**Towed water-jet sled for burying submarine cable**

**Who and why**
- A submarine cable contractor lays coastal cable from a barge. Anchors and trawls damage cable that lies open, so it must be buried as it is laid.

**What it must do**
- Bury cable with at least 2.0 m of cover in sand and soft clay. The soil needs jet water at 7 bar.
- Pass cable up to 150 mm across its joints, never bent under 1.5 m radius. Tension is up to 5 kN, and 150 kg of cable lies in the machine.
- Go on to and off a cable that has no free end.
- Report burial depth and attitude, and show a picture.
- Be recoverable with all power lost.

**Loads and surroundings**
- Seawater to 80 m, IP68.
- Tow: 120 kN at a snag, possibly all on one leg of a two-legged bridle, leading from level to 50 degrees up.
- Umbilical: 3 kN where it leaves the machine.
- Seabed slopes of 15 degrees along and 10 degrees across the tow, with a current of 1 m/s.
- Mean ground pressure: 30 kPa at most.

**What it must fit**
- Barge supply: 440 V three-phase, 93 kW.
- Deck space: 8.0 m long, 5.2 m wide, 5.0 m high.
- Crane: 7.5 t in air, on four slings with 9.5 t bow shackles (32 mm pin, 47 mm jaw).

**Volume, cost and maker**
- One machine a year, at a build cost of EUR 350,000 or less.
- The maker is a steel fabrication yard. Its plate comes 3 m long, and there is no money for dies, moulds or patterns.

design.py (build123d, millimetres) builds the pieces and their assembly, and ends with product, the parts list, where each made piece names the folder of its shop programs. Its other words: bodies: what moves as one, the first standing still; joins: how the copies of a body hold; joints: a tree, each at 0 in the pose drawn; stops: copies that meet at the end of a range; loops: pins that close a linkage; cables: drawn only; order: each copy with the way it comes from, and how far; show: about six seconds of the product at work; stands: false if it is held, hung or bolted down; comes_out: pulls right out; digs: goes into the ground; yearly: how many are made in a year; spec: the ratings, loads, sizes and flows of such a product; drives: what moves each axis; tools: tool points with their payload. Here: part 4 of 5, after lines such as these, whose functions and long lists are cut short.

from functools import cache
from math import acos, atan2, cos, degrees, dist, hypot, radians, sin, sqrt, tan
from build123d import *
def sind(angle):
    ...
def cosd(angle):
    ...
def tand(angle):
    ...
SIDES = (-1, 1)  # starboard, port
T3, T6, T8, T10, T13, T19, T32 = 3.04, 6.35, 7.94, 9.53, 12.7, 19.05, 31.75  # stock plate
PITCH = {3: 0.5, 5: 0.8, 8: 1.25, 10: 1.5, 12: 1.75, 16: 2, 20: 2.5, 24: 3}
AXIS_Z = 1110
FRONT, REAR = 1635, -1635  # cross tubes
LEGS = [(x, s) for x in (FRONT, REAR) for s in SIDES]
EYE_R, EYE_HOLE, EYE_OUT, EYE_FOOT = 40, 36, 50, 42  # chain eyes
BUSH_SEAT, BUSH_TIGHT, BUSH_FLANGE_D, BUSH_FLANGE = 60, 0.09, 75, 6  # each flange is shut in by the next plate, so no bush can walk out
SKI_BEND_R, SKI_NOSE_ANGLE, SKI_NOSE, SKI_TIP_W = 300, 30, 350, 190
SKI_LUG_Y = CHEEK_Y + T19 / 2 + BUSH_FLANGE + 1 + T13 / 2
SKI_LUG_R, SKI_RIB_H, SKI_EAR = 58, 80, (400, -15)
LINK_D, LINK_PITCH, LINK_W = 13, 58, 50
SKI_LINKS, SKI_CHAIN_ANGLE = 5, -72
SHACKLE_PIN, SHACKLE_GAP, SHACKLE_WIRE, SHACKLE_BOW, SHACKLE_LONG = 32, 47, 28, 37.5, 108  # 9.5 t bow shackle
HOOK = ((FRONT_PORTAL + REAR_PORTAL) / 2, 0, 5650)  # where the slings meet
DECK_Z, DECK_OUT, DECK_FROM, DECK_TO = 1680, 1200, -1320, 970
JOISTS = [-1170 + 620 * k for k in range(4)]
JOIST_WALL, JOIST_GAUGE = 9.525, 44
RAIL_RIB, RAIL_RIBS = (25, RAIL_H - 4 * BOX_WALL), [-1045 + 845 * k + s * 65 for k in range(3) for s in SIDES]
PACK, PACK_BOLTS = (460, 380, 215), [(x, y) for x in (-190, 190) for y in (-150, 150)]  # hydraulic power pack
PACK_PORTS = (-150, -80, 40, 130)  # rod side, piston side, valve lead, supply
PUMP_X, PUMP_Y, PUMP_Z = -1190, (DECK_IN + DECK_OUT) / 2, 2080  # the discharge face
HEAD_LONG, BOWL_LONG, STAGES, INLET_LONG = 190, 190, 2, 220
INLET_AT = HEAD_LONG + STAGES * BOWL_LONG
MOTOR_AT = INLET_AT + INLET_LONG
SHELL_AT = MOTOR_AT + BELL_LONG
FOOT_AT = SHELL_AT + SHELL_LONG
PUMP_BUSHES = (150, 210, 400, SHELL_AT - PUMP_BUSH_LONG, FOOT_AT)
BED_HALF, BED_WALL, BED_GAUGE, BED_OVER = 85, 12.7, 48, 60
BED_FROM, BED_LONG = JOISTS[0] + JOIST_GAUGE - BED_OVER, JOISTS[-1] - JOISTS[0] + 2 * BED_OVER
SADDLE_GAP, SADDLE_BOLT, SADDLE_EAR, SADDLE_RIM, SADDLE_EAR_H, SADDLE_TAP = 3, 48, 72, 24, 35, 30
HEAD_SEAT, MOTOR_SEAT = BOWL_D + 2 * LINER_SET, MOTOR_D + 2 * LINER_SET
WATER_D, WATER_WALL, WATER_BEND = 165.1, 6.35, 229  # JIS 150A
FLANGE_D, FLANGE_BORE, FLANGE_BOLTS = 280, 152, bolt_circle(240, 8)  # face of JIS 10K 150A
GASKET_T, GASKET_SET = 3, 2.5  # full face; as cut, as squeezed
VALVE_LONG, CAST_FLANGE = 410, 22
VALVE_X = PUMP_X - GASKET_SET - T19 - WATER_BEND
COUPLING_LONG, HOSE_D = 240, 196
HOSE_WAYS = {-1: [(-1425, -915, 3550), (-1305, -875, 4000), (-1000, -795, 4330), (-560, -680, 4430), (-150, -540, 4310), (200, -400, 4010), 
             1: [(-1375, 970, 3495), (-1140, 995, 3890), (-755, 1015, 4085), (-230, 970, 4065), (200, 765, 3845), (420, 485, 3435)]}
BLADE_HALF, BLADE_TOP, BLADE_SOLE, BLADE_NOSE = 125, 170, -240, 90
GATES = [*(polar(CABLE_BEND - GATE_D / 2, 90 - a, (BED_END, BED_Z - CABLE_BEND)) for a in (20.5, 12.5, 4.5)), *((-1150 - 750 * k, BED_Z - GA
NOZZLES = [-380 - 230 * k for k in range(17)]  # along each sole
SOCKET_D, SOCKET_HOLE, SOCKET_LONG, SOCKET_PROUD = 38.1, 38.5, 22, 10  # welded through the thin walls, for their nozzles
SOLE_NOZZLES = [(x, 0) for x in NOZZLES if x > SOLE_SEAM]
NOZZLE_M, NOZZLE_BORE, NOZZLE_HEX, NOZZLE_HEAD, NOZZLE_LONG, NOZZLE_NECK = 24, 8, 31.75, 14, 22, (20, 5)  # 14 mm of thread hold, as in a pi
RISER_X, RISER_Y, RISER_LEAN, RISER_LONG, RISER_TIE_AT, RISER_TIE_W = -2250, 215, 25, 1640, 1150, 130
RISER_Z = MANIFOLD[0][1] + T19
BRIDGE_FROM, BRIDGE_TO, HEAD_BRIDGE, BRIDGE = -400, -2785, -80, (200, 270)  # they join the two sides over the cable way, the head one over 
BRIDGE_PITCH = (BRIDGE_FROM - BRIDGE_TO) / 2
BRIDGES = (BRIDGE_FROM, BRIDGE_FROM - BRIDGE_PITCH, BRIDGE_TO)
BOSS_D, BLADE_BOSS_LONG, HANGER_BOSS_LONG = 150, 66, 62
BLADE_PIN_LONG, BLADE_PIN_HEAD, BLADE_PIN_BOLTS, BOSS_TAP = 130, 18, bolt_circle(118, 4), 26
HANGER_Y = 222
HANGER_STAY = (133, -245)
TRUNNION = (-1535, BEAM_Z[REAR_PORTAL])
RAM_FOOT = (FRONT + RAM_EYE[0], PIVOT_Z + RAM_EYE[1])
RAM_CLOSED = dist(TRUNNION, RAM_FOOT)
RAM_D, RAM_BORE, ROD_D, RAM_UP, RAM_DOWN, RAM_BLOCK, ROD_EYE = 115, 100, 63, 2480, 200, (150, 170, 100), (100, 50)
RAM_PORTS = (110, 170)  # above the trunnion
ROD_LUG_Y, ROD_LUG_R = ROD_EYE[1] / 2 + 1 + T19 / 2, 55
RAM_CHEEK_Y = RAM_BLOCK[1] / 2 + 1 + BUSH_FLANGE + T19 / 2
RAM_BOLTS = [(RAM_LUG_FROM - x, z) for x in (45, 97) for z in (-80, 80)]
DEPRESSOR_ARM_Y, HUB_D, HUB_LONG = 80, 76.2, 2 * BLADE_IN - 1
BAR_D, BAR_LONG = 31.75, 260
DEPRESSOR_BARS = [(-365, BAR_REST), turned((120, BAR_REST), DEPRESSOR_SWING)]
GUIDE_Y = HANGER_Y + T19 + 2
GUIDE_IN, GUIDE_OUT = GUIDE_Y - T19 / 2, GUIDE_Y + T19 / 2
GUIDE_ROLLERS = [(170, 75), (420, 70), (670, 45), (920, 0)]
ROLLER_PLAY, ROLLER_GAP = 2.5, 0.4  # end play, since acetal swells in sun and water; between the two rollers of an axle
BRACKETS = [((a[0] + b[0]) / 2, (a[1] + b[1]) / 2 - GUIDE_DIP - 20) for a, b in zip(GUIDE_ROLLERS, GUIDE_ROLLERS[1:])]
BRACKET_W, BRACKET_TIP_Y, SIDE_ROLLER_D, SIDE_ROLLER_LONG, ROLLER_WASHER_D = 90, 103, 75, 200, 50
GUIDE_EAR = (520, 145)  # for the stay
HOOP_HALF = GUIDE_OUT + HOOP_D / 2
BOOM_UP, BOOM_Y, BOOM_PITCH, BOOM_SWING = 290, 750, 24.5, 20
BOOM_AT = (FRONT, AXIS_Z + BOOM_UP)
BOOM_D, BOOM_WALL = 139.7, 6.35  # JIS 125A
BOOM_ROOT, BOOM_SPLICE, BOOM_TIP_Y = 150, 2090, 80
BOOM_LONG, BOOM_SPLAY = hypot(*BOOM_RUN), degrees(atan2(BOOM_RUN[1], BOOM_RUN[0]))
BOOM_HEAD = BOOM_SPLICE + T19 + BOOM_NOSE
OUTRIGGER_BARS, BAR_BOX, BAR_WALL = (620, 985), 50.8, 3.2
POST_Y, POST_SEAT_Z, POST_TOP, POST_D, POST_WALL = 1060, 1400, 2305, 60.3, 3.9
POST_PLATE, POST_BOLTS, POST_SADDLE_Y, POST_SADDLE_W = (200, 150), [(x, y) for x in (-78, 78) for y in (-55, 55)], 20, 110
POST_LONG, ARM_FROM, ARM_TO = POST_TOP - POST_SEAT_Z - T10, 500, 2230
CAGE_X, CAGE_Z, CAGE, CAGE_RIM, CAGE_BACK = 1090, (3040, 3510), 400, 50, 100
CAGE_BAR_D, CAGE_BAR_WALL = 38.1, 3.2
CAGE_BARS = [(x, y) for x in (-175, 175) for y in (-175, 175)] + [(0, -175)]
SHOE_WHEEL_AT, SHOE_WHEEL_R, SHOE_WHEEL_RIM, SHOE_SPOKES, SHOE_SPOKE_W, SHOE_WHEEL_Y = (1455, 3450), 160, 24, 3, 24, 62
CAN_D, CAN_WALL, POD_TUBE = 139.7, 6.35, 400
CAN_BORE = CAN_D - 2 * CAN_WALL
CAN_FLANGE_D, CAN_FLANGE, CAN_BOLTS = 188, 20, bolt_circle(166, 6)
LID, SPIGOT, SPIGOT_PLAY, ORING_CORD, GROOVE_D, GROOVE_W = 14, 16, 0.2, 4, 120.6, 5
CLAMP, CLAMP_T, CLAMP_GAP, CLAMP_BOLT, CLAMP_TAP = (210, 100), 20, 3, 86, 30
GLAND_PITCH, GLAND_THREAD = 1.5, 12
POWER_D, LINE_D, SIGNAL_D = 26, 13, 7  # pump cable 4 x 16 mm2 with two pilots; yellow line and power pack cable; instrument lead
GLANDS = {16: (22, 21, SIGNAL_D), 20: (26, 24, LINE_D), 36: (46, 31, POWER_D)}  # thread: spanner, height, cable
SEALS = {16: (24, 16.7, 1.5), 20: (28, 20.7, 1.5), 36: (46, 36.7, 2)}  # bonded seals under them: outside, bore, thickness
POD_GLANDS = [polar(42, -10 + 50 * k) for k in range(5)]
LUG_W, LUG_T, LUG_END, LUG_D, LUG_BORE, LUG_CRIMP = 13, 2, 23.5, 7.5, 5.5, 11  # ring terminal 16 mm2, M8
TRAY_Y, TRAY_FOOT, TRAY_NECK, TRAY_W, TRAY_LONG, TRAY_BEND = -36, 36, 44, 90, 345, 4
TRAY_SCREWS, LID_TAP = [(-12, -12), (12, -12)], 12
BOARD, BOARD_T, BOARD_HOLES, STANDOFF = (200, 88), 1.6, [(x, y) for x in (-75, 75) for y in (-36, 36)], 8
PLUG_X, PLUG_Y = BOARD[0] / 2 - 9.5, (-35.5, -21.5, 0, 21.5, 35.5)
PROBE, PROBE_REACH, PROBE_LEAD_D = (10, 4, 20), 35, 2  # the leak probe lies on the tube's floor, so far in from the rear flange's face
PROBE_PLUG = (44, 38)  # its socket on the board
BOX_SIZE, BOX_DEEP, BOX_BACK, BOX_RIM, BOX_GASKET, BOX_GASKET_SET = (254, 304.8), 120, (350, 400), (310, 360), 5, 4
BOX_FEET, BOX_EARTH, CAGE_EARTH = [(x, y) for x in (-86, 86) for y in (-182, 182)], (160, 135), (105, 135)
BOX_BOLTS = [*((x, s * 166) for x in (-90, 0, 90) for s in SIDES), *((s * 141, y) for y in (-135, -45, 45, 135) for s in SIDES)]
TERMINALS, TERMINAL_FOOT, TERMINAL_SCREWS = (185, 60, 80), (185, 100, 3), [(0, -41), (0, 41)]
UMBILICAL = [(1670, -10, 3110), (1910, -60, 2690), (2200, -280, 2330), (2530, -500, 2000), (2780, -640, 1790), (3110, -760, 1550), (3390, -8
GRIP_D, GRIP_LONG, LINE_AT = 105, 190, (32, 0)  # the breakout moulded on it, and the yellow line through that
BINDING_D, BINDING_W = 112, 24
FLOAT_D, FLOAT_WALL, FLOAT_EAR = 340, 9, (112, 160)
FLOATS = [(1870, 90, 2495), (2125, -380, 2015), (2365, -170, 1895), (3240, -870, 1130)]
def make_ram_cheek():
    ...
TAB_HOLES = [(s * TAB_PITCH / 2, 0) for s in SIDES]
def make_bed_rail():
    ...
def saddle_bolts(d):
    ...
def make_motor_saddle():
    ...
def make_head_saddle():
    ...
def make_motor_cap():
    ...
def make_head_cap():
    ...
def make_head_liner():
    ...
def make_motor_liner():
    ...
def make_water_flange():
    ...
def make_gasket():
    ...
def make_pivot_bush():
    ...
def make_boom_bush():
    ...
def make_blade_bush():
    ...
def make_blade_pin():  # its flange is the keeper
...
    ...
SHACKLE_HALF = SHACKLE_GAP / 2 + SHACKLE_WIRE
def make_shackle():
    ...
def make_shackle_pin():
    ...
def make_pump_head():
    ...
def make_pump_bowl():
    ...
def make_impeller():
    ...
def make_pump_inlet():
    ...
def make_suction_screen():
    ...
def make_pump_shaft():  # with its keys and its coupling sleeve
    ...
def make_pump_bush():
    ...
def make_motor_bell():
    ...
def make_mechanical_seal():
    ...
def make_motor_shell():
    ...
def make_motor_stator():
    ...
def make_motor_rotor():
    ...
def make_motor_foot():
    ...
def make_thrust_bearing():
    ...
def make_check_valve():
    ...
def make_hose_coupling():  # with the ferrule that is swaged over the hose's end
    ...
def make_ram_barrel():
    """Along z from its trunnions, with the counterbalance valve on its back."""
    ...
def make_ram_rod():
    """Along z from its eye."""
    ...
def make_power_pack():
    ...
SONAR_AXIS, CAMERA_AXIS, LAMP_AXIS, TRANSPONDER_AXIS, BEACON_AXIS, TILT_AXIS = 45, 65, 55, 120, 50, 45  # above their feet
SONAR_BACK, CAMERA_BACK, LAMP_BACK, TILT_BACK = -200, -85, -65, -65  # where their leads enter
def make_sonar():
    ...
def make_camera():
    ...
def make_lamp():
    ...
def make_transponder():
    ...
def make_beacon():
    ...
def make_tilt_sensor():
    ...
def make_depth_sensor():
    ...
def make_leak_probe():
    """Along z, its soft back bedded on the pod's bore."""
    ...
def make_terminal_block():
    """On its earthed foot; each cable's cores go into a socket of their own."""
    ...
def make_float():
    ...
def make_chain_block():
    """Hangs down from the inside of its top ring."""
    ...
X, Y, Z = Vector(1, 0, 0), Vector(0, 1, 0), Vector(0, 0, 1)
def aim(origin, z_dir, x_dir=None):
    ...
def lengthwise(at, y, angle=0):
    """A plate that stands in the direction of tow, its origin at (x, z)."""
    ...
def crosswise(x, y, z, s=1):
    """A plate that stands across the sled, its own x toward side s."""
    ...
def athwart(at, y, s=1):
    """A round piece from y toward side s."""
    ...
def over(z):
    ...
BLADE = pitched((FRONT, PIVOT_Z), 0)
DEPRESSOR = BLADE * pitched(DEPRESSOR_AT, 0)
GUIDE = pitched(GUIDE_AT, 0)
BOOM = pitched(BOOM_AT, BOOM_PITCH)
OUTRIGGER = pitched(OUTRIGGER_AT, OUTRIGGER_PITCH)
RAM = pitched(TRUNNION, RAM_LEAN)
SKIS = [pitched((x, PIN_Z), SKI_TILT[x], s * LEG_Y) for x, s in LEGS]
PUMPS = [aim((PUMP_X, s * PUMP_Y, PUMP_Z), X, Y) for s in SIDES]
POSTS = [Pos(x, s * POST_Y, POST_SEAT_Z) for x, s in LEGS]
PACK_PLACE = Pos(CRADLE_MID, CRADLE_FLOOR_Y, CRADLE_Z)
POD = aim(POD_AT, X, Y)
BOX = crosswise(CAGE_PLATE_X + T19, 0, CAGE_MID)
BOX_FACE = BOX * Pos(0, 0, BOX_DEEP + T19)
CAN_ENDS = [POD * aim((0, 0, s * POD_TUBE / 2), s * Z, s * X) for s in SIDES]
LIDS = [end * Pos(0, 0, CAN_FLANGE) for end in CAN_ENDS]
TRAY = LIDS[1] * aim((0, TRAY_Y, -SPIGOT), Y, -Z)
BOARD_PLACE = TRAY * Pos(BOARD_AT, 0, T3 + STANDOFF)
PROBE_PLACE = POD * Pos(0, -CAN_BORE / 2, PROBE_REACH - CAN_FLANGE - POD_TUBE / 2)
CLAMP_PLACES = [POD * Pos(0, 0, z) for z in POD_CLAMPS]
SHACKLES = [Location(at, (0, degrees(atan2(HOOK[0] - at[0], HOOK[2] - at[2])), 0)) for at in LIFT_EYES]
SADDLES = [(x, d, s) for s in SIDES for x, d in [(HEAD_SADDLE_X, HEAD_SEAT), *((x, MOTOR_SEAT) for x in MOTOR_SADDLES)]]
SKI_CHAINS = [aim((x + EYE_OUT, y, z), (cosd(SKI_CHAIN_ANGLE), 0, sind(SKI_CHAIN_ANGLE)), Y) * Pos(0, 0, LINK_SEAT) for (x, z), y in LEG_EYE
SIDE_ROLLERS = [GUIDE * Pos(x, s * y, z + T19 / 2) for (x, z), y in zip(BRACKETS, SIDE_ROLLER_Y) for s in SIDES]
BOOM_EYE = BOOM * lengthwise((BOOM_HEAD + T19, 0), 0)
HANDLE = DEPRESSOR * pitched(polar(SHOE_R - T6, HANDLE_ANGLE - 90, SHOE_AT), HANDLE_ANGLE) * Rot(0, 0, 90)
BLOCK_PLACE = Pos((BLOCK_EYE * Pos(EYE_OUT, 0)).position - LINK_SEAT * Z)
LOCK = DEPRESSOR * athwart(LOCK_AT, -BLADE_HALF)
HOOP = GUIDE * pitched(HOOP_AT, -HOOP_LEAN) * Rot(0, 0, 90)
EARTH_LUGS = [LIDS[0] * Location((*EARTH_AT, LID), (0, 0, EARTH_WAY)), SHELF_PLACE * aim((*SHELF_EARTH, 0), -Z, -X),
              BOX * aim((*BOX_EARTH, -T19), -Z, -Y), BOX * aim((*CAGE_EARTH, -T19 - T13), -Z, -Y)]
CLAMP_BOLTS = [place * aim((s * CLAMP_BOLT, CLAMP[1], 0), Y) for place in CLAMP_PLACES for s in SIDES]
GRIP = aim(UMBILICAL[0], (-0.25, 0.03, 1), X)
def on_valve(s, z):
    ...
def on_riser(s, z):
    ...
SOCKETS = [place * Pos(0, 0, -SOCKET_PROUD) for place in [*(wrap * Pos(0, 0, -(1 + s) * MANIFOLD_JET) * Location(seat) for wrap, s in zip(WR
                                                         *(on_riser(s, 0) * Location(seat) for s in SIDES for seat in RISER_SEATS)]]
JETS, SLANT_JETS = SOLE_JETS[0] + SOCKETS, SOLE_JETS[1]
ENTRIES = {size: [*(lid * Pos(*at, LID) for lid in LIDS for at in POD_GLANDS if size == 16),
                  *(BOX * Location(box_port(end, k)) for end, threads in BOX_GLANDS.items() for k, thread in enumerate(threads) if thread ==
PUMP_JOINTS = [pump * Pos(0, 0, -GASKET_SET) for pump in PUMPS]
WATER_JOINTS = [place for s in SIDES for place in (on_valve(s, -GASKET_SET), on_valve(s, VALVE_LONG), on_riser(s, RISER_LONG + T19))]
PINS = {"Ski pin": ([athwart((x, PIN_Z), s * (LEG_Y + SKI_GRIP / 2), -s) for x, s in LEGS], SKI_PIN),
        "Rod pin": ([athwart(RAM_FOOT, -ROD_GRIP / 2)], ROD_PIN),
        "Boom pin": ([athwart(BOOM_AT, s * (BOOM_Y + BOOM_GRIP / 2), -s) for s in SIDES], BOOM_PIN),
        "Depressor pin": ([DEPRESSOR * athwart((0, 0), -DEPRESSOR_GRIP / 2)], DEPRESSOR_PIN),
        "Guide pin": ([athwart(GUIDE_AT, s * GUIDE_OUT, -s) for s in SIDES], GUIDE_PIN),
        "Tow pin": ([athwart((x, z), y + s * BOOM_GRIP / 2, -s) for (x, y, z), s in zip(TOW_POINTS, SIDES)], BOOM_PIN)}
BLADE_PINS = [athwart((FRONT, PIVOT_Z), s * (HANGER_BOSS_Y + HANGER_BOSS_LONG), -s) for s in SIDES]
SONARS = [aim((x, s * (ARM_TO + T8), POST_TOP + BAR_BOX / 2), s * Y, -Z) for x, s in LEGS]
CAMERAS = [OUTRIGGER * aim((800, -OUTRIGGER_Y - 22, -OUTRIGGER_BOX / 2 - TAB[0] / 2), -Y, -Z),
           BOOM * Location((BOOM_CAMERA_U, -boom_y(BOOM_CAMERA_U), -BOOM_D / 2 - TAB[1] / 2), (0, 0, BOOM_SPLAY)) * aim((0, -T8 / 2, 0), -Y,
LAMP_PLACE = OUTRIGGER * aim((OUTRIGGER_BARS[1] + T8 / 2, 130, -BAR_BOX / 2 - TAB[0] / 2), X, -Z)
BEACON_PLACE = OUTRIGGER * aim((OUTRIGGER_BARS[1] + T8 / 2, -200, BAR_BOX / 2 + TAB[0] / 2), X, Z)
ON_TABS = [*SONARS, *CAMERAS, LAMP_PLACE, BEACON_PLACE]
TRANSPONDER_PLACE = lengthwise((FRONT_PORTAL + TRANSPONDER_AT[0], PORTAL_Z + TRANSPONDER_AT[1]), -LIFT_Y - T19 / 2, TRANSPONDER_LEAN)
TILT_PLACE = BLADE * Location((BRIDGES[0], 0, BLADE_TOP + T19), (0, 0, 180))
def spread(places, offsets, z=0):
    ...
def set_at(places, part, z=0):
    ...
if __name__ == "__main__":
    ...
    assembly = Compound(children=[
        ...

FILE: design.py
        *set_at([BLADE * aim((RISER_X, s * RISER_Y, RISER_Z - T19 / 2), Z, s * X) for s in SIDES], make_manifold_lid()),  # Manifold lid
        *set_at([on_riser(s, 0) for s in SIDES], make_riser()),  # Riser
        on_riser(0, RISER_TIE_AT) * make_riser_tie(),  # Riser tie-1
        BLADE * Pos(BRIDGES[0], 0, BLADE_TOP + T19 / 2) * make_sensor_bridge(),  # Sensor bridge-1
        *set_at([BLADE * Pos(x, 0, BLADE_TOP + T19 / 2) for x in (*BRIDGES[1:], HEAD_BRIDGE)], make_bridge()),  # Bridge
        *set_at([BLADE * Pos(x - BRIDGE_PITCH / 2, 0, BLADE_TOP + T6 / 2) for x in BRIDGES[:2]], make_blade_back()),  # Blade back
        *set_at([BLADE * lengthwise((0, 0), s * (BLADE_HALF + T19 / 2)) for s in SIDES], make_boss_doubler()),  # Boss doubler
        *set_at([lengthwise(RAM_FOOT, s * ROD_LUG_Y) for s in SIDES], make_rod_lug()),  # Rod lug
        *set_at([BLADE * athwart((0, 0), s * BLADE_HALF, s) for s in SIDES], make_blade_boss()),  # Blade boss
        *set_at([BLADE * athwart((0, 0), s * (BLADE_HALF + BLADE_BOSS_LONG), -s) for s in SIDES], make_blade_bush()),  # Blade bush
        *set_at(SOCKETS, make_nozzle_socket()),  # Nozzle socket
        *set_at(JETS, make_nozzle()),  # Nozzle
        *set_at(SLANT_JETS, make_slant_nozzle()),  # Slant nozzle
        *set_at(BLADE_PINS, make_blade_pin()),  # Blade pin
        *set_at([place * over(0) for place in spread(BLADE_PINS, BLADE_PIN_BOLTS, -BLADE_PIN_HEAD)], make_bolt(12, 40)),  # Keeper bolt
        *set_at([place * over(-BLADE_PIN_HEAD) for place in BLADE_PINS], make_grease_nipple()),  # Grease nipple
        DEPRESSOR * make_depressor_shoe(),  # Depressor shoe-1
        *set_at([DEPRESSOR * lengthwise((0, 0), s * DEPRESSOR_ARM_Y) for s in SIDES], make_depressor_arm()),  # Depressor arm
        DEPRESSOR * athwart((0, 0), -HUB_LONG / 2) * make_depressor_hub(),  # Depressor hub-1
        *set_at([DEPRESSOR * athwart(at, -BAR_LONG / 2) for at in DEPRESSOR_BARS], make_depressor_bar()),  # Depressor bar
        HANDLE * make_depressor_handle(),  # Depressor handle-1
        LOCK * make_lock_pin(),  # Lock pin-1

        RAM * make_ram_barrel(),  # Ram barrel-1
        RAM * Pos(0, 0, -RAM_CLOSED) * make_ram_rod(),  # Ram rod-1
        *set_at([lengthwise(TRUNNION, s * RAM_CHEEK_Y) for s in SIDES], make_ram_cheek()),  # Ram cheek
        *set_at([athwart(TRUNNION, s * (RAM_CHEEK_Y - T19 / 2), s) for s in SIDES], make_pivot_bush()),  # Pivot bush
        *set_at([athwart((TRUNNION[0] + x, TRUNNION[1] + z), s * (RAM_CHEEK_Y + T19 / 2), s) for s in SIDES for x, z in RAM_BOLTS], make_bolt(16, 65)),  # Cheek bolt
        *set_at([athwart((TRUNNION[0] + x, TRUNNION[1] + z), s * (RAM_CHEEK_Y - 1.5 * T19), -s) for s in SIDES for x, z in RAM_BOLTS], make_lock_nut(16)),  # Cheek nut
        PACK_PLACE * make_power_pack(),  # Power pack-1
        *set_at([place * over(0) for place in spread([PACK_PLACE], PACK_BOLTS, -T10)], make_bolt(12, 25)),  # Pack bolt

        *set_at([GUIDE * lengthwise((0, 0), s * GUIDE_Y) for s in SIDES], make_guide_side()),  # Guide side
        *set_at([GUIDE * aim((x, 0, z), Z, s * Y) for s in SIDES for x, z in BRACKETS], make_roller_bracket()),  # Roller bracket
        HOOP * make_guide_hoop(),  # Guide hoop-1
        *set_at([HOOP * Pos(s * HOOP_HALF, 0) for s in SIDES], make_hoop_cap(), -T8 / 2),  # Hoop cap
        *set_at([GUIDE * athwart(at, -GUIDE_IN) for at in GUIDE_ROLLERS], make_roller_axle()),  # Roller axle
        *set_at([GUIDE * athwart(at, s * ROLLER_GAP / 2, s) for at in GUIDE_ROLLERS for s in SIDES], make_bed_roller()),  # Bed roller
        *set_at([GUIDE * athwart(at, s * GUIDE_OUT, s) for s in SIDES for at in GUIDE_ROLLERS], make_bolt(16, 45)),  # Axle bolt
        *set_at(SIDE_ROLLERS, make_roller_post()),  # Roller post
        *set_at(SIDE_ROLLERS, make_side_roller(), (ROLLER_POST - SIDE_ROLLER_LONG) / 2),  # Side roller
        *set_at(SIDE_ROLLERS, make_roller_washer(), ROLLER_POST + T10 / 2),  # Roller washer
        *set_at([place * over(-T19) for place in SIDE_ROLLERS], make_bolt(16, 45)),  # Bracket bolt
        *set_at(SIDE_ROLLERS, make_bolt(16, 30), ROLLER_POST + T10),  # Roller bolt

        *set_at([BOOM * lengthwise((0, 0), s * (BOOM_Y - BUSH_FLANGE / 2)) for s in SIDES], make_boom_tongue()),  # Boom tongue
        *set_at([athwart(BOOM_AT, s * (BOOM_Y + (T32 - BUSH_FLANGE) / 2), -s) for s in SIDES], make_boom_bush()),  # Boom bush
        *set_at([BOOM * crosswise(BOOM_ROOT + T19 / 2, s * BOOM_Y, 0) for s in SIDES], make_root_plate()),  # Root plate
        *set_at([BOOM * aim((BOOM_ROOT + T19, s * BOOM_Y, 0), (cosd(BOOM_SPLAY), -s * sind(BOOM_SPLAY), 0), (-sind(BOOM_SPLAY), -s * cosd(BOOM_SPLAY), 0)) for s in SIDES], make_boom_tube()),  # Boom tube
        *set_at([BOOM * crosswise(u + T19 / 2, 0, 0) for u in (BOOM_SPLICE, BOOM_HEAD)], make_splice_plate()),  # Splice plate
        *set_at([BOOM * aim((BOOM_SPLICE + T19, s * BOOM_TIP_Y, 0), X) for s in SIDES], make_boom_nose()),  # Boom nose
        BOOM * make_boom_tie(),  # Boom tie-1
        BLOCK_PLACE * make_chain_block(),  # Chain block-1

        *set_at([aim((BED_FROM + BED_LONG * (t < 0), s * PUMP_Y + t * BED_HALF, DECK_Z), t * X, t * Y) for s in SIDES for t in SIDES], make_bed_rail()),  # Bed rail
        *set_at([crosswise(x, s * PUMP_Y, PUMP_Z) for x, d, s in SADDLES if d == HEAD_SEAT], make_head_saddle()),  # Head saddle
        *set_at([crosswise(x, s * PUMP_Y, PUMP_Z) for x, d, s in SADDLES if d == MOTOR_SEAT], make_motor_saddle()),  # Motor saddle
        *set_at([crosswise(x, s * PUMP_Y, PUMP_Z) for x, d, s in SADDLES if d == HEAD_SEAT], make_head_cap()),  # Head cap
        *set_at([crosswise(x, s * PUMP_Y, PUMP_Z) for x, d, s in SADDLES if d == MOTOR_SEAT], make_motor_cap()),  # Motor cap
        *set_at([crosswise(x, s * PUMP_Y, PUMP_Z) for x, d, s in SADDLES if d == HEAD_SEAT], make_head_liner()),  # Head liner
        *set_at([crosswise(x, s * PUMP_Y, PUMP_Z) for x, d, s in SADDLES if d == MOTOR_SEAT], make_motor_liner()),  # Motor liner
        *set_at([Pos(x, s * PUMP_Y + y, PUMP_Z + SADDLE_GAP + SADDLE_EAR_H) for x, d, s in SADDLES for y in saddle_bolts(d)], make_bolt(16, 65)),  # Cap bolt
        *set_at([Pos(x + JOIST_GAUGE, s * PUMP_Y + t * (BED_HALF + BED_GAUGE), DECK_Z + BED_WALL) for s in SIDES for x in JOISTS for t in SIDES], make_bolt(16, 50)),  # Bed bolt
        *set_at([Pos(x + JOIST_GAUGE, s * PUMP_Y + t * (BED_HALF + BED_GAUGE), DECK_Z) * over(-JOIST_WALL) for s in SIDES for x in JOISTS for t in SIDES], make_lock_nut(16)),  # Bed nut
        *set_at(PUMPS, make_pump_head()),  # Pump head
        *set_at(PUMPS, make_pump_bowl(), HEAD_LONG),  # Top bowl
        *set_at(PUMPS, make_pump_bowl(), HEAD_LONG + BOWL_LONG),  # Bottom bowl
        *set_at([pump * Pos(0, 0, HEAD_LONG + k * BOWL_LONG) for pump in PUMPS for k in range(STAGES)], make_impeller()),  # Impeller
        *set_at(PUMPS, make_pump_inlet(), INLET_AT),  # Pump inlet
        *set_at(PUMPS, make_suction_screen(), INLET_AT),  # Suction screen
        *set_at(PUMPS, make_pump_shaft()),  # Pump shaft

        *set_at([pump * Pos(0, 0, z) for pump in PUMPS for z in PUMP_BUSHES], make_pump_bush()),  # Pump bush
        *set_at(PUMPS, make_motor_bell(), MOTOR_AT),  # Motor bell
        *set_at(PUMPS, make_mechanical_seal(), MOTOR_AT),  # Mechanical seal
        *set_at(PUMPS, make_motor_shell(), SHELL_AT),  # Motor shell
        *set_at(PUMPS, make_motor_stator(), SHELL_AT),  # Motor stator
        *set_at(PUMPS, make_motor_rotor()),  # Motor rotor
        *set_at(PUMPS, make_motor_foot(), FOOT_AT),  # Motor foot
        *set_at(PUMPS, make_thrust_bearing(), FOOT_AT),  # Thrust bearing
        *set_at([aim((VALVE_X + WATER_BEND, s * PUMP_Y, PUMP_Z), -X, Z) for s in SIDES], make_water_elbow()),  # Water elbow
        *set_at([*PUMP_JOINTS, *WATER_JOINTS[0::3], *WATER_JOINTS[2::3]], make_water_flange(), -T19 / 2),  # Water flange
        *set_at([*PUMP_JOINTS, *WATER_JOINTS], make_gasket(), GASKET_SET / 2),  # Gasket
        *set_at([on_valve(s, 0) for s in SIDES], make_check_valve()),  # Check valve
        *set_at([*WATER_JOINTS[1::3], *WATER_JOINTS[2::3]], make_hose_coupling(), GASKET_SET),  # Hose coupling
        *set_at([place * over(0) for place in spread(PUMP_JOINTS, FLANGE_BOLTS, -T19)], make_bolt(20, 45)),  # Pump bolt
        *set_at([*(place * over(0) for place in spread(WATER_JOINTS[0::3], FLANGE_BOLTS, -T19)), *spread([*WATER_JOINTS[1::3], *WATER_JOINTS[2::3]], FLANGE_BOLTS, GASKET_SET + CAST_FLANGE)], make_bolt(20, 70)),  # Flange bolt
        *set_at([*spread(WATER_JOINTS[0::3], FLANGE_BOLTS, GASKET_SET + CAST_FLANGE), *(place * over(0) for place in [*spread(WATER_JOINTS[1::3], FLANGE_BOLTS, -CAST_FLANGE), *spread(WATER_JOINTS[2::3], FLANGE_BOLTS, -T19)])], make_nut(20)),  # Flange nut

        *set_at(POSTS, make_post_foot(), T10 / 2),  # Post foot
        *set_at(POSTS, make_post(), T10),  # Post
        *set_at([athwart((x, POST_TOP + BAR_BOX / 2), s * ARM_FROM, s) for x, s in LEGS], make_post_arm()),  # Post arm
        *set_at(spread(POSTS, POST_BOLTS, T10), make_bolt(12, 25)),  # Post bolt
        *set_at(SONARS, make_sonar()),  # Sonar
        *set_at(CAMERAS, make_camera()),  # Camera
        LAMP_PLACE * make_lamp(),  # Lamp-1
        BEACON_PLACE * make_beacon(),  # Beacon-1
        TRANSPONDER_PLACE * make_transponder(),  # Transponder-1
        TILT_PLACE * make_tilt_sensor(),  # Blade angle sensor-1
        *set_at([place * over(0) for place in spread(ON_TABS, TAB_HOLES, -T8)], make_bolt(8, 20)),  # Tab bolt
        *set_at([place * over(0) for place in spread([TRANSPONDER_PLACE, TILT_PLACE], TAB_HOLES, -T19)], make_bolt(8, 30)),  # Sensor bolt

        POD * Pos(0, 0, -POD_TUBE / 2) * make_pod_tube(),  # Pod tube-1
        *set_at(CAN_ENDS, make_can_flange()),  # Can flange
        *set_at(LIDS, make_pod_lid()),  # Pod lid
        *set_at(LIDS, make_o_ring(), -SPIGOT / 2),  # O-ring
        *set_at([*spread(LIDS, CAN_BOLTS, LID), *spread([BOX_FACE], BOX_BOLTS, BOX_GASKET_SET + T13)], make_bolt(8, 30)),  # Lid bolt
        *set_at(ENTRIES[16], make_washer(*SEALS[16])),  # Pod gland seal
        *set_at(ENTRIES[16][1:], make_gland(16), SEALS[16][2]),  # Pod gland
        ENTRIES[16][0] * Pos(0, 0, SEALS[16][2]) * make_depth_sensor(),  # Depth sensor-1
        BOX * make_box_tube(),  # Box tube-1
        BOX * Pos(0, 0, -T19 / 2) * make_box_back(),  # Box back-1
        BOX_FACE * Pos(0, 0, -T19 / 2) * make_box_flange(),  # Box flange-1
        BOX_FACE * Pos(0, 0, BOX_GASKET_SET / 2) * make_box_gasket(),  # Box gasket-1
        BOX_FACE * Pos(0, 0, BOX_GASKET_SET + T13 / 2) * make_box_lid(),  # Box lid-1
        *set_at([place * over(0) for place in spread([BOX], BOX_FEET, -T19 - T13)], make_bolt(10, 30)),  # Box bolt
        *set_at(ENTRIES[36], make_washer(*SEALS[36])),  # Power gland seal
        *set_at(ENTRIES[36], make_gland(36), SEALS[36][2]),  # Power gland
        *set_at(ENTRIES[20], make_washer(*SEALS[20])),  # Signal gland seal
        *set_at(ENTRIES[20], make_gland(20), SEALS[20][2]),  # Signal gland
        BOX * make_terminal_block(),  # Terminal block-1
        *set_at(spread([BOX], TERMINAL_SCREWS, TERMINAL_FOOT[2]), make_cap_screw(5, 12, 8.5)),  # Terminal screw
        TRAY * make_board_tray(),  # Board tray-1
        *set_at([place * over(0) for place in spread(LIDS[1:2], TRAY_SCREWS, -SPIGOT - T3)], make_cap_screw(5, 12, 8.5)),  # Tray screw
        *set_at(spread([BOARD_PLACE], BOARD_HOLES, -STANDOFF), make_hexagon_standoff_male_standoff()),  # Standoff
        BOARD_PLACE * make_control_board(),  # Control board-1
        PROBE_PLACE * make_leak_probe(),  # Leak probe-1
        *set_at(spread([BOARD_PLACE], BOARD_HOLES, BOARD_T), make_cap_screw(3, 6, 5.5)),  # Board screw
        *set_at([place * Rot(0, 0, 180) for place in CLAMP_PLACES], make_can_saddle()),  # Can saddle
        *set_at(CLAMP_PLACES, make_can_cap()),  # Can cap
        *set_at([place * aim((s * CLAMP_BOLT, -CLAMP[1] - T13, 0), -Y) for place in CLAMP_PLACES for s in SIDES], make_bolt(10, 35)),  # Saddle bolt
        *set_at(CLAMP_BOLTS, make_bolt(10, 130)),  # Clamp bolt
        *set_at(EARTH_LUGS, make_earth_lug()),  # Earth lug
        *set_at(EARTH_LUGS, make_washer(*WEDGE_WASHERS[8]), LUG_T),  # Earth washer
        *set_at(EARTH_LUGS, make_bolt(8, 16), LUG_T + WEDGE_WASHERS[8][2]),  # Earth bolt

        *set_at(SHACKLES, make_shackle()),  # Shackle
        *set_at([place * athwart((0, 0), SHACKLE_HALF) for place in SHACKLES], make_shackle_pin()),  # Shackle pin
        *set_at([Pos(*at) for at in FLOATS], make_float()),  # Float
    ])


# ---------------------------------------------------------------- product

STEEL, STAINLESS, BRONZE, ACETAL = "structural steel S355", "stainless steel 316", "phosphor bronze", "acetal (POM)"
WHITE, BLACK, GREEN, GREY = "white paint", "black paint", "#6f8f7c paint", "#9a9d9f paint"


def made(material, finish, *names, **more):
    return {name: {"folder": name.lower().replace(" ", "_"), "material": material, "finish": finish, **more} for name in names}


def bought(what, material, finish, grams, *threads):
    return {"bought": what, "material": material, "finish": finish, "grams": grams, **({"threads": list(threads)} if threads else {})}


def thread(d, start, end, at=(0, 0), male=False, pitch=None):
    return {"male": male, "d": d, "pitch": pitch or PITCH[d], "from": [*at, start], "to": [*at, end]}


def fastener(size):
    return {"bought": size, "material": STAINLESS, "finish": "stainless steel"}


def pump_part(material, finish, grams, *threads):
    return bought("submersible seawater pump set, 2 stages, 150 m3/h at 7 bar, water-filled motor 440 V 45 kW 2900 rpm with thermal switch", material, finish, grams, *threads)


def housed(what, finish, grams):
    return bought(what, STAINLESS, finish, grams, *(thread(8, 0, 16, at) for at in TAB_HOLES))


def gland(size, grams):
    return bought(f"subsea cable gland M{size} x 1.5 for {GLANDS[size][2]} mm cable, 10 bar", STAINLESS, "stainless steel", grams, thread(size, 0, -GLAND_THREAD, male=True, pitch=GLAND_PITCH))


def bonded_seal(size, grams):
    outside, bore, t = SEALS[size]
    return bought(f"bonded seal M{size}, {bore} x {outside} x {t}, stainless with a nitrile lip", STAINLESS, "stainless steel", grams)


def n(name, *numbers):
    """Copies by their numbers."""
    return [f"{name}-{k}" for k in numbers]


def span(name, last, first=1):
    return n(name, *range(first, last + 1))


def nth(name, size, k):
    """The k-th lot of size copies."""
    return span(name, size * k, size * (k - 1) + 1)


def join(kind, a, b, *partners, first=1):
    """Each copy of a in turn, with the number of its partner among b (0: none)."""
    return [[f"{a}-{k}", f"{b}-{p}", kind] for k, p in enumerate(partners, first) if p]


def weld(a, b, *partners, first=1):
    return join("weld", a, b, *partners, first=first)


def rep(count, times):
    return [k for k in range(1, count + 1) for _ in range(times)]


def point(place, x=0, y=0, z=0):
    return (place * Pos(x, y, z)).position


def way(place, x=0, y=0, z=1):
    return (point(place, x, y, z) - point(place)).normalized()


def put(copies, origin=None, travel=100):
    return {"put": copies, **({"from": list(origin), "travel": travel} if origin else {})}


def group(name, steps, origin, travel):
    return [{"group": name, "steps": steps}, put(["@" + name], origin, travel)]


def hinge(name, on, moves, at, axis, limits=None, **more):
    return {"name": name, "type": "hinge", "on": on, "moves": moves, "at": list(at), "axis": list(axis), **({"range": limits} if limits else {}), **more}


def on_cable(name, on, at):
    return {"name": name, "type": "ball", "on": on, "moves": name, "at": list(at), "axis": [0, 0, 1], "slack": True}


def halves(copies, origin, travel):
    """A ring of bolts or nuts round a pipe goes in as two halves, one after the other."""
    return [put(half, origin, travel) for half in (copies[:len(copies) // 2], copies[len(copies) // 2:])]


def lead(d, finish, *corners, bend=None):
    """A cable along straights with round corners. A corner is a point on the frame, or (body, point)."""
    stations = [(c[0], Vector(c[1])) if isinstance(c, tuple) and isinstance(c[0], str) else ("frame", Vector(c)) for c in corners]
    runs = [b[1] - a[1] for a, b in zip(stations, stations[1:])]
    through = [(*stations[0], runs[0])]
    for k, ((body, at), before, after) in enumerate(zip(stations[1:], runs, runs[1:])):
        room = min(before.length * (0.95 if k == 0 else 0.49), after.length * (0.95 if k == len(runs) - 2 else 0.49))
        leg = min((bend or 12 * d) * tand(before.get_angle(after) / 2), room)
        through += [(body, at - before.normalized() * leg, before), (body, at + after.normalized() * leg, after)] if leg > 1 else [(body, at, after)]
    through.append((*stations[-1], runs[-1]))
    return {"d": d, "finish": finish, "through": [[body, [round(v, 1) for v in at], [round(v, 4) for v in heading.normalized()]] for body, at, heading in through]}


SKI_BODIES = ["starboard front ski", "port front ski", "starboard rear ski", "port rear ski"]
ROTORS = ["starboard pump", "port pump"]
FLOAT_EARS = [Vector(at) + Vector(FLOAT_EAR[0], 0, FLOAT_EAR[1]) for at in FLOATS]
FLOAT_TIES = [("frame", (1990, -60, 2760)), ("boom", (2290, -345, 2270)), ("boom", (2500, -300, 2130)), ("boom", (3380, -840, 1370))]
SHEATH, YELLOW, ROPE, TAPE = "black rubber", "#d9a514 rubber", "#b9a27a plastic", "#c9c5bb plastic"
PACK_ENDS = [[point(PACK_PLACE, x, PACK[1] / 2 + out, PACK[2] / 2) for out in (170, 30)] for x in PACK_PORTS]


def from_pod(end, k):
    """From the board's socket out through gland k of the rear (0) or front (1) lid. The rear leads lie in a loop over the board, so that their lid comes 300 mm away."""
    s, edge = 1 - 2 * end, BOARD[0] / 2
    y, lane = -s * PLUG_Y[k], -0.75 * PLUG_Y[k]
    loop = [(edge + 26, lane + 6, 68), (edge - 110, lane + 6, 68), (edge - 110, lane, 23), (edge - 50, lane, 23)] * (1 - end)
    inside = [point(BOARD_PLACE, *at) for at in [*((s * (edge + out), y, BOARD_T + 4) for out in (0, 26)), *loop]]
    return [*inside, *(point(LIDS[end], *POD_GLANDS[k], z) for z in (-SPIGOT - 22, LID + 70))]


def probe_lead():
    """From its socket over the board's edge, and under the tray to the leak probe."""
    (x, y), beside, floor = PROBE_PLUG, TRAY_W / 2 + 3, (PROBE[1] - CAN_BORE) / 2 - TRAY_Y - T3 - STANDOFF
    corners = [(x, y, BOARD_T + 7), (x, y, 22), (x + 16, beside, 22), (x + 16, beside, -14), (x + 16, 0, floor)]
    return lead(PROBE_LEAD_D, SHEATH, *(point(BOARD_PLACE, *at) for at in corners), point(PROBE_PLACE, 0, PROBE[1] / 2, PROBE[2]), bend=8)


def from_box(end, k):
    """From the terminal block out through gland k of the box's bottom (-1) or top (1)."""
    return [point(BOX * Location(box_port(end, k)), z=z) for z in ((TERMINALS[1] - BOX_SIZE[1]) / 2 - 12, 145 if end > 0 else 230)]


def over_shoe(k, lane, entry):
    rise = from_box(1, k)
    return [*rise, (CAGE_X + CAGE / 2 + 10, lane, rise[1].Z), (SHOE_WHEEL_AT[0] + 75, lane, rise[1].Z), *(point(GRIP, *entry, GRIP_LONG + z) for z in (90, 0))]


def to_sonar(k):
    (x, s), top = LEGS[k], POST_TOP + BAR_BOX + SIGNAL_D
    return [(x, s * 880, top), (x, s * (ARM_TO - 70), top), (x, s * (ARM_TO - 70), top + 250), *(point(SONARS[k], SONAR_BACK - out, 0, SONAR_AXIS) for out in (83, 0))]


def umbilical(outlet, across, up):
    ways = [Vector(at) + Vector(0.7 * up, across, 0.7 * up) for at in UMBILICAL[1:]]
    return [*(point(GRIP, *outlet, z) for z in (0, -90)), ways[0], *(("boom", at) for at in ways[1:])]


def binding(k):
    """Tape round the umbilical's cables, half way along its k-th straight."""
    start, end = (Vector(at) for at in UMBILICAL[k:k + 2])
    return lead(BINDING_D, TAPE, *(("boom", (start + end + s * BINDING_W * (end - start).normalized()) / 2) for s in SIDES))


def umbilical_stay(s):
    """From the breakout to a front bar of the cage, so that no pull reaches the glands."""
    x, y = CAGE_BARS[-2]
    return lead(10, ROPE, point(GRIP, 0, s * (GRIP_D / 2 + 5), GRIP_LONG / 2), (CAGE_X + x + CAGE_BAR_D / 2 + 1, s * y, CAGE_Z[1] - 40))


def head_lashing():
    """From turns round the umbilical through the eye at the boom's head, and back."""
    start, end = (Vector(at) for at in UMBILICAL[-2:])
    low, knot, high = (start + (end - start) * part for part in (0.6, 0.75, 0.9))
    eye = point(BOOM_EYE, EYE_OUT)
    return [lead(BINDING_D, ROPE, ("boom", low), ("boom", high)),
            lead(10, ROPE, ("boom", knot - 30 * Y), *(("boom", eye + Vector(*at)) for at in ((50, -80, -40), (0, -35, 0), (0, 35, 0), (50, 80, -40))), ("boom", knot + 30 * Y), bend=30)]


def earth_bonds():
    """From the pod's rear lid to its shelf, and from the box to the cage."""
    lid, shelf, box, cage = (point(lug, LUG_END, 0, LUG_D / 2) for lug in EARTH_LUGS)
    down = way(EARTH_LUGS[0], 1, 0, 0)
    return [lead(SIGNAL_D, "#8fb62c plastic", *corners, bend=25) for corners in ((lid, lid + down * (shelf.Z - lid.Z) / down.Z, shelf), (box, box - 25 * Z, box - 90 * Z - T13 * X, cage - 90 * Z, cage))]


def boom_band(u):
    """A tie round the starboard boom tube and the camera's lead."""
    at, r = BOOM * Location((u, -boom_y(u), 0), (0, 0, BOOM_SPLAY)), BOOM_D / 2 + 6
    return lead(10, YELLOW, *(("boom", point(at, 0, y * r, z * r)) for y, z in ((0.1, -1), (1, -1), (1, 1), (-1.15, 1), (-1.15, -1), (-0.1, -1))), bend=r)


def sling(k):
    """From shackle k to the hook, with a sleeve over its eye."""
    body, eye = f"shackle {k}", point(SHACKLES[k - 1], 0, 0, SHACKLE_LONG + SHACKLE_PIN / 2 + SHACKLE_WIRE)
    return [lead(38, "#2a5ca8 plastic", (body, eye), Vector(HOOK)), lead(48, "#c8701e plastic", *((body, eye + up * (Vector(HOOK) - eye).normalized()) for up in (20, 280)))]


def float_lashing(k):
    (body, knot), ear, ball = FLOAT_TIES[k], FLOAT_EARS[k], f"float {k + 1}"
    return lead(8, ROPE, (body, Vector(knot) - 30 * Y), *((ball, ear + y * Y + z * Z) for y, z in ((-70, 25), (-35, 0), (35, 0), (70, 25))), (body, Vector(knot) + 30 * Y), bend=30)


def water_hose(s):
    """152 mm bore, 12 bar, 4.5 and 4.1 m long: from the check valve's coupling over the rear portal to the riser's."""
    start, end = on_valve(s, VALVE_LONG + GASKET_SET + COUPLING_LONG), on_riser(s, RISER_LONG + T19 + GASKET_SET + COUPLING_LONG)
    ways = [point(start), *map(Vector, HOSE_WAYS[s]), point(end) + 500 * way(end)]
    arch = [["frame", list(at), list((after - before).normalized())] for before, at, after in zip(ways, ways[1:], ways[2:])]
    return {"d": HOSE_D, "finish": "#b5281c rubber", "through": [["frame", list(point(start)), list(Z)], *arch, ["blade", list(point(end)), list(-way(end))]]}


def guide_stay(s):
    top, low = Vector(FRONT + HANGER_STAY[0], s * HANGER_Y, AXIS_Z + HANGER_STAY[1]), point(GUIDE, GUIDE_EAR[0], s * GUIDE_Y, GUIDE_EAR[1])
    return lead(24, "white plastic", top - s * 25 * Y, top + s * 110 * Y, ("guide", low + s * 110 * Y), ("guide", low - s * 25 * Y), bend=75)


def ski_lashing(k):
    link, s = SKI_CHAINS[k] * Pos(0, 0, (SKI_LINKS - 0.25) * LINK_PITCH), LEGS[k][1]
    ear = SKIS[k] * Pos(SKI_EAR[0], -s * SKI_LUG_Y, SKI_EAR[1])
    return lead(10, "#b5713a plastic", point(link), point(link) + Vector(130, 0, 40), *((SKI_BODIES[k], point(ear, *at)) for at in ((110, s * 110, 90), (0, s * 110, 0), (0, 0, 0))), bend=45)


def ram_hose(k):
    port = [("ram barrel", point(RAM, -RAM_D / 2 - 20, -40 - out, RAM_PORTS[k])) for out in (260, 0)]
    return lead(22, SHEATH, *PACK_ENDS[k][::-1], (-420, -890 + 30 * k, 1505), (-1420, -890 + 30 * k, 1505), (-1420, -620 + 30 * k, 1950), *port, bend=180)


def leg_steps(k):
    s = LEGS[k - 1][1]
    return group(f"leg {k}", [
        put(n("Leg elbow", k)), put(n("Leg flange", k + 4), -s * Y), put(n("Leg pipe", k), -Z), put(n("Leg cap", k), -Z), put(nth("Leg cheek", 2, k), -Z), put(n("Chain eye", k), X),
        put(n("Ski bush", 2 * k - 1), -Y, 40), put(n("Ski bush", 2 * k), Y, 40)], s * Y, 200) + [
        *halves(nth("Leg bolt", 12, k), s * Y, 75), *halves(nth("Leg nut", 12, k), -s * Y, 36)]


def pinned(name, k, end):
    """A pin, then the washers and bolt number end."""
    inward = way(PINS[name][0][k - 1])
    return [put(n(name, k), -inward, PINS[name][1] + 5), put(n("Pin washer", end), inward, 15), put(n("Wedge washer", end), inward, 10), put(n("Pin bolt", end), inward, 35)]


def anode_steps(numbers, up):
    return [put(n(name, *numbers), up, travel) for name, travel in (("Anode pad", 150), ("Anode", 150), ("Anode bolt", 50))]


def linked_in(copy):
    return {"put": [copy], "in_place": "opened"}


def ski_steps(k):
    up = way(SKIS[k - 1])
    return group(f"ski {k}", [
        put(n("Ski sole", k)), put(nth("Ski lug", 2, k), up), put(nth("Ski side", 2, k), up), put(n("Ski tail", k), up, 150), put(nth("Ski bow", 2, k), way(SKIS[k - 1], -sind(SKI_NOSE_ANGLE), 0, cosd(SKI_NOSE_ANGLE)), 150),
        *anode_steps((2 * k - 1, 2 * k), up)], -up, 300) + pinned("Ski pin", k, k) + [linked_in(f"Ski chain-{k}")]


def deck_steps(k):
    out = SIDES[k - 1] * Y
    return [put(n("Deck rail", 2 * k - 1), out), put(nth("Joist", 4, k), Z, 150), put(n("Deck rail", 2 * k), out), put(nth("Rail rib", len(RAIL_RIBS), k), out), put(n("Brace web", 2 * k - 1), -X, 60), put(n("Brace web", 2 * k), X, 60),
            put(nth("Brace flange", 2, k), (out - Z).normalized(), 60)]


PUMP_PARTS = {"Pump head": 1, "Top bowl": 1, "Bottom bowl": 1, "Impeller": STAGES, "Pump inlet": 1, "Suction screen": 1, "Pump shaft": 1, "Pump bush": len(PUMP_BUSHES), "Motor bell": 1,
              "Mechanical seal": 1, "Motor shell": 1, "Motor stator": 1, "Motor rotor": 1, "Motor foot": 1, "Thrust bearing": 1}


def pump_joins(k):
    pressed = [("Suction screen", "Pump inlet"), ("Motor bell", "Motor shell"), ("Motor foot", "Motor shell"), ("Motor stator", "Motor shell"), ("Mechanical seal", "Motor bell"),
               ("Thrust bearing", "Motor foot"), ("Pump shaft", "Motor rotor")]
    seats = ["Pump head", "Top bowl", "Bottom bowl", "Motor bell", "Motor foot"]
    return [*([f"{a}-{k}", f"{b}-{k}", "press"] for a, b in pressed), *([copy, f"Pump shaft-{k}", "press"] for copy in nth("Impeller", STAGES, k)),
            *([copy, f"{seat}-{k}", "press"] for copy, seat in zip(nth("Pump bush", len(PUMP_BUSHES), k), seats))]


def pump_steps(k):
    return [*group(f"bed {k}", [put(n("Bed rail", 2 * k - 1)), put(n("Head saddle", k) + nth("Motor saddle", 3, k), Y), put(n("Bed rail", 2 * k), Y)], Z, 200),
            put(nth("Bed bolt", 8, k), Z, 55), {"put": nth("Bed nut", 8, k), "path": [[0, 0, -45], [120, 0, 0], [0, 0, -150]]},
            *group(f"pump set {k}", [
                put([copy for name, count in PUMP_PARTS.items() for copy in nth(name, count, k)]),
                *({"put": [copy], "in_place": "wound"} for copy in n("Head liner", k) + nth("Motor liner", 3, k)), put(n("Gasket", k), -X, 20),
                *group(f"elbow {k}", [put(n("Water elbow", k)), put(n("Water flange", k), X), put(n("Water flange", k + 2), Z)], -X, 60), *halves(nth("Pump bolt", 8, k), -X, 48),
                put(n("Gasket", 3 * k), Z, 20), put(n("Check valve", k), Z), *halves(nth("Flange bolt", 8, k), -Z, 72), *halves(nth("Flange nut", 8, k), Z, 28),
                put(n("Gasket", 3 * k + 1), Z, 20), put(n("Hose coupling", k), Z), put(nth("Flange bolt", 8, k + 2), Z, 72), *halves(nth("Flange nut", 8, k + 2), -Z, 28)], Z, 400),
            put(n("Head cap", k) + nth("Motor cap", 3, k), Z, 200), put(nth("Cap bolt", 8, k), Z, 70)]


def riser_steps(k):
    lean, nuts = way(on_riser(0, 0)), nth("Flange nut", 8, k + 4)
    return [put(n("Gasket", 3 * k + 2), lean, 20), put(n("Hose coupling", k + 2), lean), put(nth("Flange bolt", 8, k + 4), lean, 72), *halves(nuts[2:] + nuts[:2], -lean, 60)]


def post_steps(k):
    out = LEGS[k - 1][1] * Y
    return group(f"post {k}", [put(n("Post foot", k)), put(n("Post", k), Z), put(n("Post arm", k), Z), put(n("Instrument tab", k), out), put(n("Sonar", k), out), put(nth("Tab bolt", 2, k), -out, 25)], Z, 100) + [
        put(nth("Post bolt", 4, k), Z, 35)]


def mounted(copy, place, bolts):
    return [put([copy], way(place), 60), put(bolts, -way(place), 35)]


def entry_steps(seal, gland, numbers, places, first=0):
    """Seals, then the glands on them; gland 1 stands on seal 1 + first."""
    out = way(places[numbers[0] - 1])
    return [put(n(seal, *numbers), out, 20), put([f"{gland}-{k - first}" if k > first else "Depth sensor-1" for k in numbers], out, 20)]


def earth_steps(k):
    return [put(n(name, k), way(EARTH_LUGS[k - 1]), 20) for name in ("Earth lug", "Earth washer", "Earth bolt")]


def lid_steps(k, fitted, travel):
    """Lid k is built aside with what is fitted to it, and bolted on."""
    out = way(LIDS[k - 1])
    return [*group(f"lid {k}", [put(n("Pod lid", k)), put(n("O-ring", k), -out, 20), *entry_steps("Pod gland seal", "Pod gland", range(5 * k - 4, 5 * k + 1), ENTRIES[16], 1), *fitted], out, travel),
            put(nth("Lid bolt", len(CAN_BOLTS), k), out, 35)]


def axle_steps(name, k, rollers):
    """An axle with its rollers, offered up from below."""
    return group(f"{name.lower()} {k}", [put(n(name, k)), *(put([copy], s * Y, 240) for copy, s in zip(rollers, SIDES))], -Z, 200)


def jet_steps(name, places):
    """Those that face one way go in together."""
    lots = {}
    for k, place in enumerate(places, 1):
        lots.setdefault(tuple(round(v, 6) + 0 for v in -way(place)), []).append(k)
    return [put(n(name, *numbers), out, 30) for out, numbers in lots.items()]


BOOM_WAY, BOOM_TOP, OUTRIGGER_TOP = way(BOOM, 1, 0, 0), way(BOOM), way(OUTRIGGER)
PIN_ENDINGS, ANODE_SET = ("Pin washer", "Wedge washer", "Pin bolt"), ("Anode pad", "Anode", "Anode bolt")
BLADE_COPIES = ["Manifold wrap-1", "Port manifold wrap-1", "Riser tie-1", "Sensor bridge-1", "Blade angle sensor-1", "Chain eye-7", "Rod pin-1", "Depressor pin-1",
                *(copy for name in ("Blade side", "Tail side", "Blade sole", "Tail sole", "Duct wall", "Tail wall", "Duct roof", "Tail roof", "Manifold cheek", "Manifold lid", "Riser", "Rod lug",
                                    "Blade back", "Boss doubler", "Blade boss", "Blade bush") for copy in span(name, 2)), *span("Bridge", 3), *span("Duct end", 4), *span("Gate axle", len(GATES)), *span("Gate bolt", 2 * len(GATES)),
                *span("Nozzle", len(JETS)), *span("Slant nozzle", len(SLANT_JETS)), *span("Nozzle socket", len(SOCKETS)),
                *n("Water flange", 5, 6), *n("Gasket", 5, 8), *n("Hose coupling", 3, 4), *span("Flange bolt", 48, 33), *span("Flange nut", 48, 33),
                *n("Sensor bolt", 3, 4), *(copy for name in PIN_ENDINGS for copy in n(name, 5, 8)), *(copy for name in ANODE_SET for copy in n(name, 13, 14))]
DEPRESSOR_COPIES = ["Depressor shoe-1", "Depressor hub-1", "Depressor handle-1", *span("Depressor arm", 2), *span("Depressor bar", 2)]
ROLLER_BODIES = {**{f"bed roller {k}": n("Bed roller", k) for k in range(1, 9)}, **{f"side roller {k}": n("Side roller", k) for k in range(1, 7)}}
GATE_BODIES = {f"gate roller {k}": n("Gate roller", k) for k in range(1, len(GATES) + 1)}
HEEL = point(BLADE * Location(nozzle_seat(NOZZLES[-1])))
RAM_NAME = ("subsea hydraulic cylinder 100/63 x 1920 for 160 bar, stop tube, trunnions, bushed eye, metal scraper, counterbalance valve, "
            "a relief valve at 15 bar on the piston side, and two couplings for a hand pump")

product = {
    "name": "Towed water-jet cable burial sled",
    "yearly": 1,
    "pieces": {
        **made(STEEL, WHITE, "Cross tube", "Side tube", "Leg flange", "Portal leg", "Portal bar", "Beam chord", "Beam web", "Horn eye", "Lifting eye", "Ram lug", "Ram cheek", "Hanger", "Hanger gusset",
               "Hanger boss", "Stop peg", "Boom lug", "Tow lug", "Boom eye", "Outrigger", "Outrigger gusset", "Outrigger bar", "Prop", "Guard", "Instrument tab", "Deck rail", "Joist", "Brace web", "Brace flange",
               "Cradle hanger", "Cradle strut", "Cradle rung", "Cradle floor", "Pod post", "Pod shelf", "Post saddle", "Post seat", "Cage saddle", "Cage plate", "Cage ring", "Cage bar", "Shoe wheel",
               "Shoe drum", "Leg pipe", "Leg cap", "Leg cheek", "Chain eye", "Ski side", "Ski bow", "Ski tail", "Ski lug", "Blade side", "Manifold cheek", "Manifold lid",
               "Riser", "Riser tie", "Sensor bridge", "Bridge", "Rod lug", "Blade boss", "Depressor shoe", "Depressor arm", "Depressor hub", "Depressor bar", "Guide side", "Roller bracket", "Guide hoop",
               "Boom tongue", "Root plate", "Boom tube", "Splice plate", "Boom nose", "Boom tie", "Water flange", "Eye cheek", "Anode pad", "Hoop cap", "Rest peg", "Rail rib", "Coil hanger",
               "Depressor handle", "Blade back", "Boss doubler"),
        **made(STEEL, "#55574f paint", "Ski sole"),
        **made(STEEL, GREEN, "Tail side", "Manifold wrap", "Port manifold wrap", "Duct wall", "Tail wall", "Duct roof", "Tail roof", "Duct end"),
        **made(STEEL, GREEN, "Nozzle socket", threads=[thread(NOZZLE_M, 0, SOCKET_LONG)]),
        **made(STEEL, GREEN, "Blade sole", threads=[thread(NOZZLE_M, -T19 / 2, T19 / 2, at) for at in SOLE_NOZZLES]),
        **made(STEEL, GREEN, "Tail sole", threads=[{**thread(NOZZLE_M, 0, 0), "from": list(seat.origin), "to": list(seat.offset(T19).origin)} for seat in TAIL_SEATS]),
        **made(STAINLESS, "stainless steel", "Nozzle", "Slant nozzle", threads=[thread(NOZZLE_M, NOZZLE_NECK[1], NOZZLE_LONG, male=True)]),
        **made(STEEL, BLACK, "Bed rail", "Head saddle", "Motor saddle", "Head cap", "Motor cap"),
        **made(STEEL, GREY, "Post foot", "Post", "Post arm"),
        **made(STAINLESS, "stainless steel", "Ski pin", "Rod pin", "Boom pin", "Depressor pin", "Guide pin", "Blade pin", "Pin washer", "Roller axle", "Roller post", "Roller washer", "Pod lid", "Board tray", "Gate axle"),
        **made(STAINLESS, "stainless steel", "Tow pin", folder="boom_pin"),
        **made(STAINLESS, WHITE, "Pod tube", "Can flange", "Box tube", "Box back", "Box flange", "Box lid"),
        **made(BRONZE, "bronze", "Ski bush", "Pivot bush", "Boom bush", "Blade bush"),
        **made(ACETAL, "white plastic", "Bed roller", "Side roller", "Gate roller", "Can saddle", "Can cap"),
        **made("rubber EPDM", "black rubber", "Gasket", "Box gasket", "Head liner", "Motor liner"),
        **made("FR4", "green plastic", "Control board"),
        # All screws are A4-70. Those without a lock nut or wedge washer, and the nozzles, are set in thread glue, which is not listed as a join
        # Those of the gate and guide axles, which are undone for each cable, and those in acetal have a nylon locking patch instead; the latter are tightened to 4 N m only
        **{name: fastener(size) for name, size in {
            "Leg bolt": "ISO4017 M20x70", "Leg nut": "ISO7040 M20", "Anode bolt": "ISO4017 M12x30", "Pin bolt": "ISO4017 M16x30", "Keeper bolt": "ISO4017 M12x40", "Cheek bolt": "ISO4017 M16x65",
            "Cheek nut": "ISO7040 M16", "Pack bolt": "ISO4017 M12x25", "Axle bolt": "ISO4017 M16x45", "Roller bolt": "ISO4017 M16x30", "Cap bolt": "ISO4017 M16x65", "Bed bolt": "ISO4017 M16x50",
            "Bed nut": "ISO7040 M16", "Pump bolt": "ISO4017 M20x45", "Flange bolt": "ISO4017 M20x70", "Flange nut": "ISO4032 M20", "Post bolt": "ISO4017 M12x25", "Tab bolt": "ISO4017 M8x20",
            "Sensor bolt": "ISO4017 M8x30", "Lid bolt": "ISO4017 M8x30", "Saddle bolt": "ISO4017 M10x35", "Clamp bolt": "ISO4017 M10x130", "Earth bolt": "ISO4017 M8x16",
            "Gate bolt": "ISO4017 M16x40", "Bracket bolt": "ISO4017 M16x45", "Rest bolt": "ISO4017 M20x80", "Rest nut": "ISO7040 M20", "Box bolt": "ISO4017 M10x30",
            "Terminal screw": "ISO4762 M5x12", "Tray screw": "ISO4762 M5x12", "Board screw": "ISO4762 M3x6"}.items()},
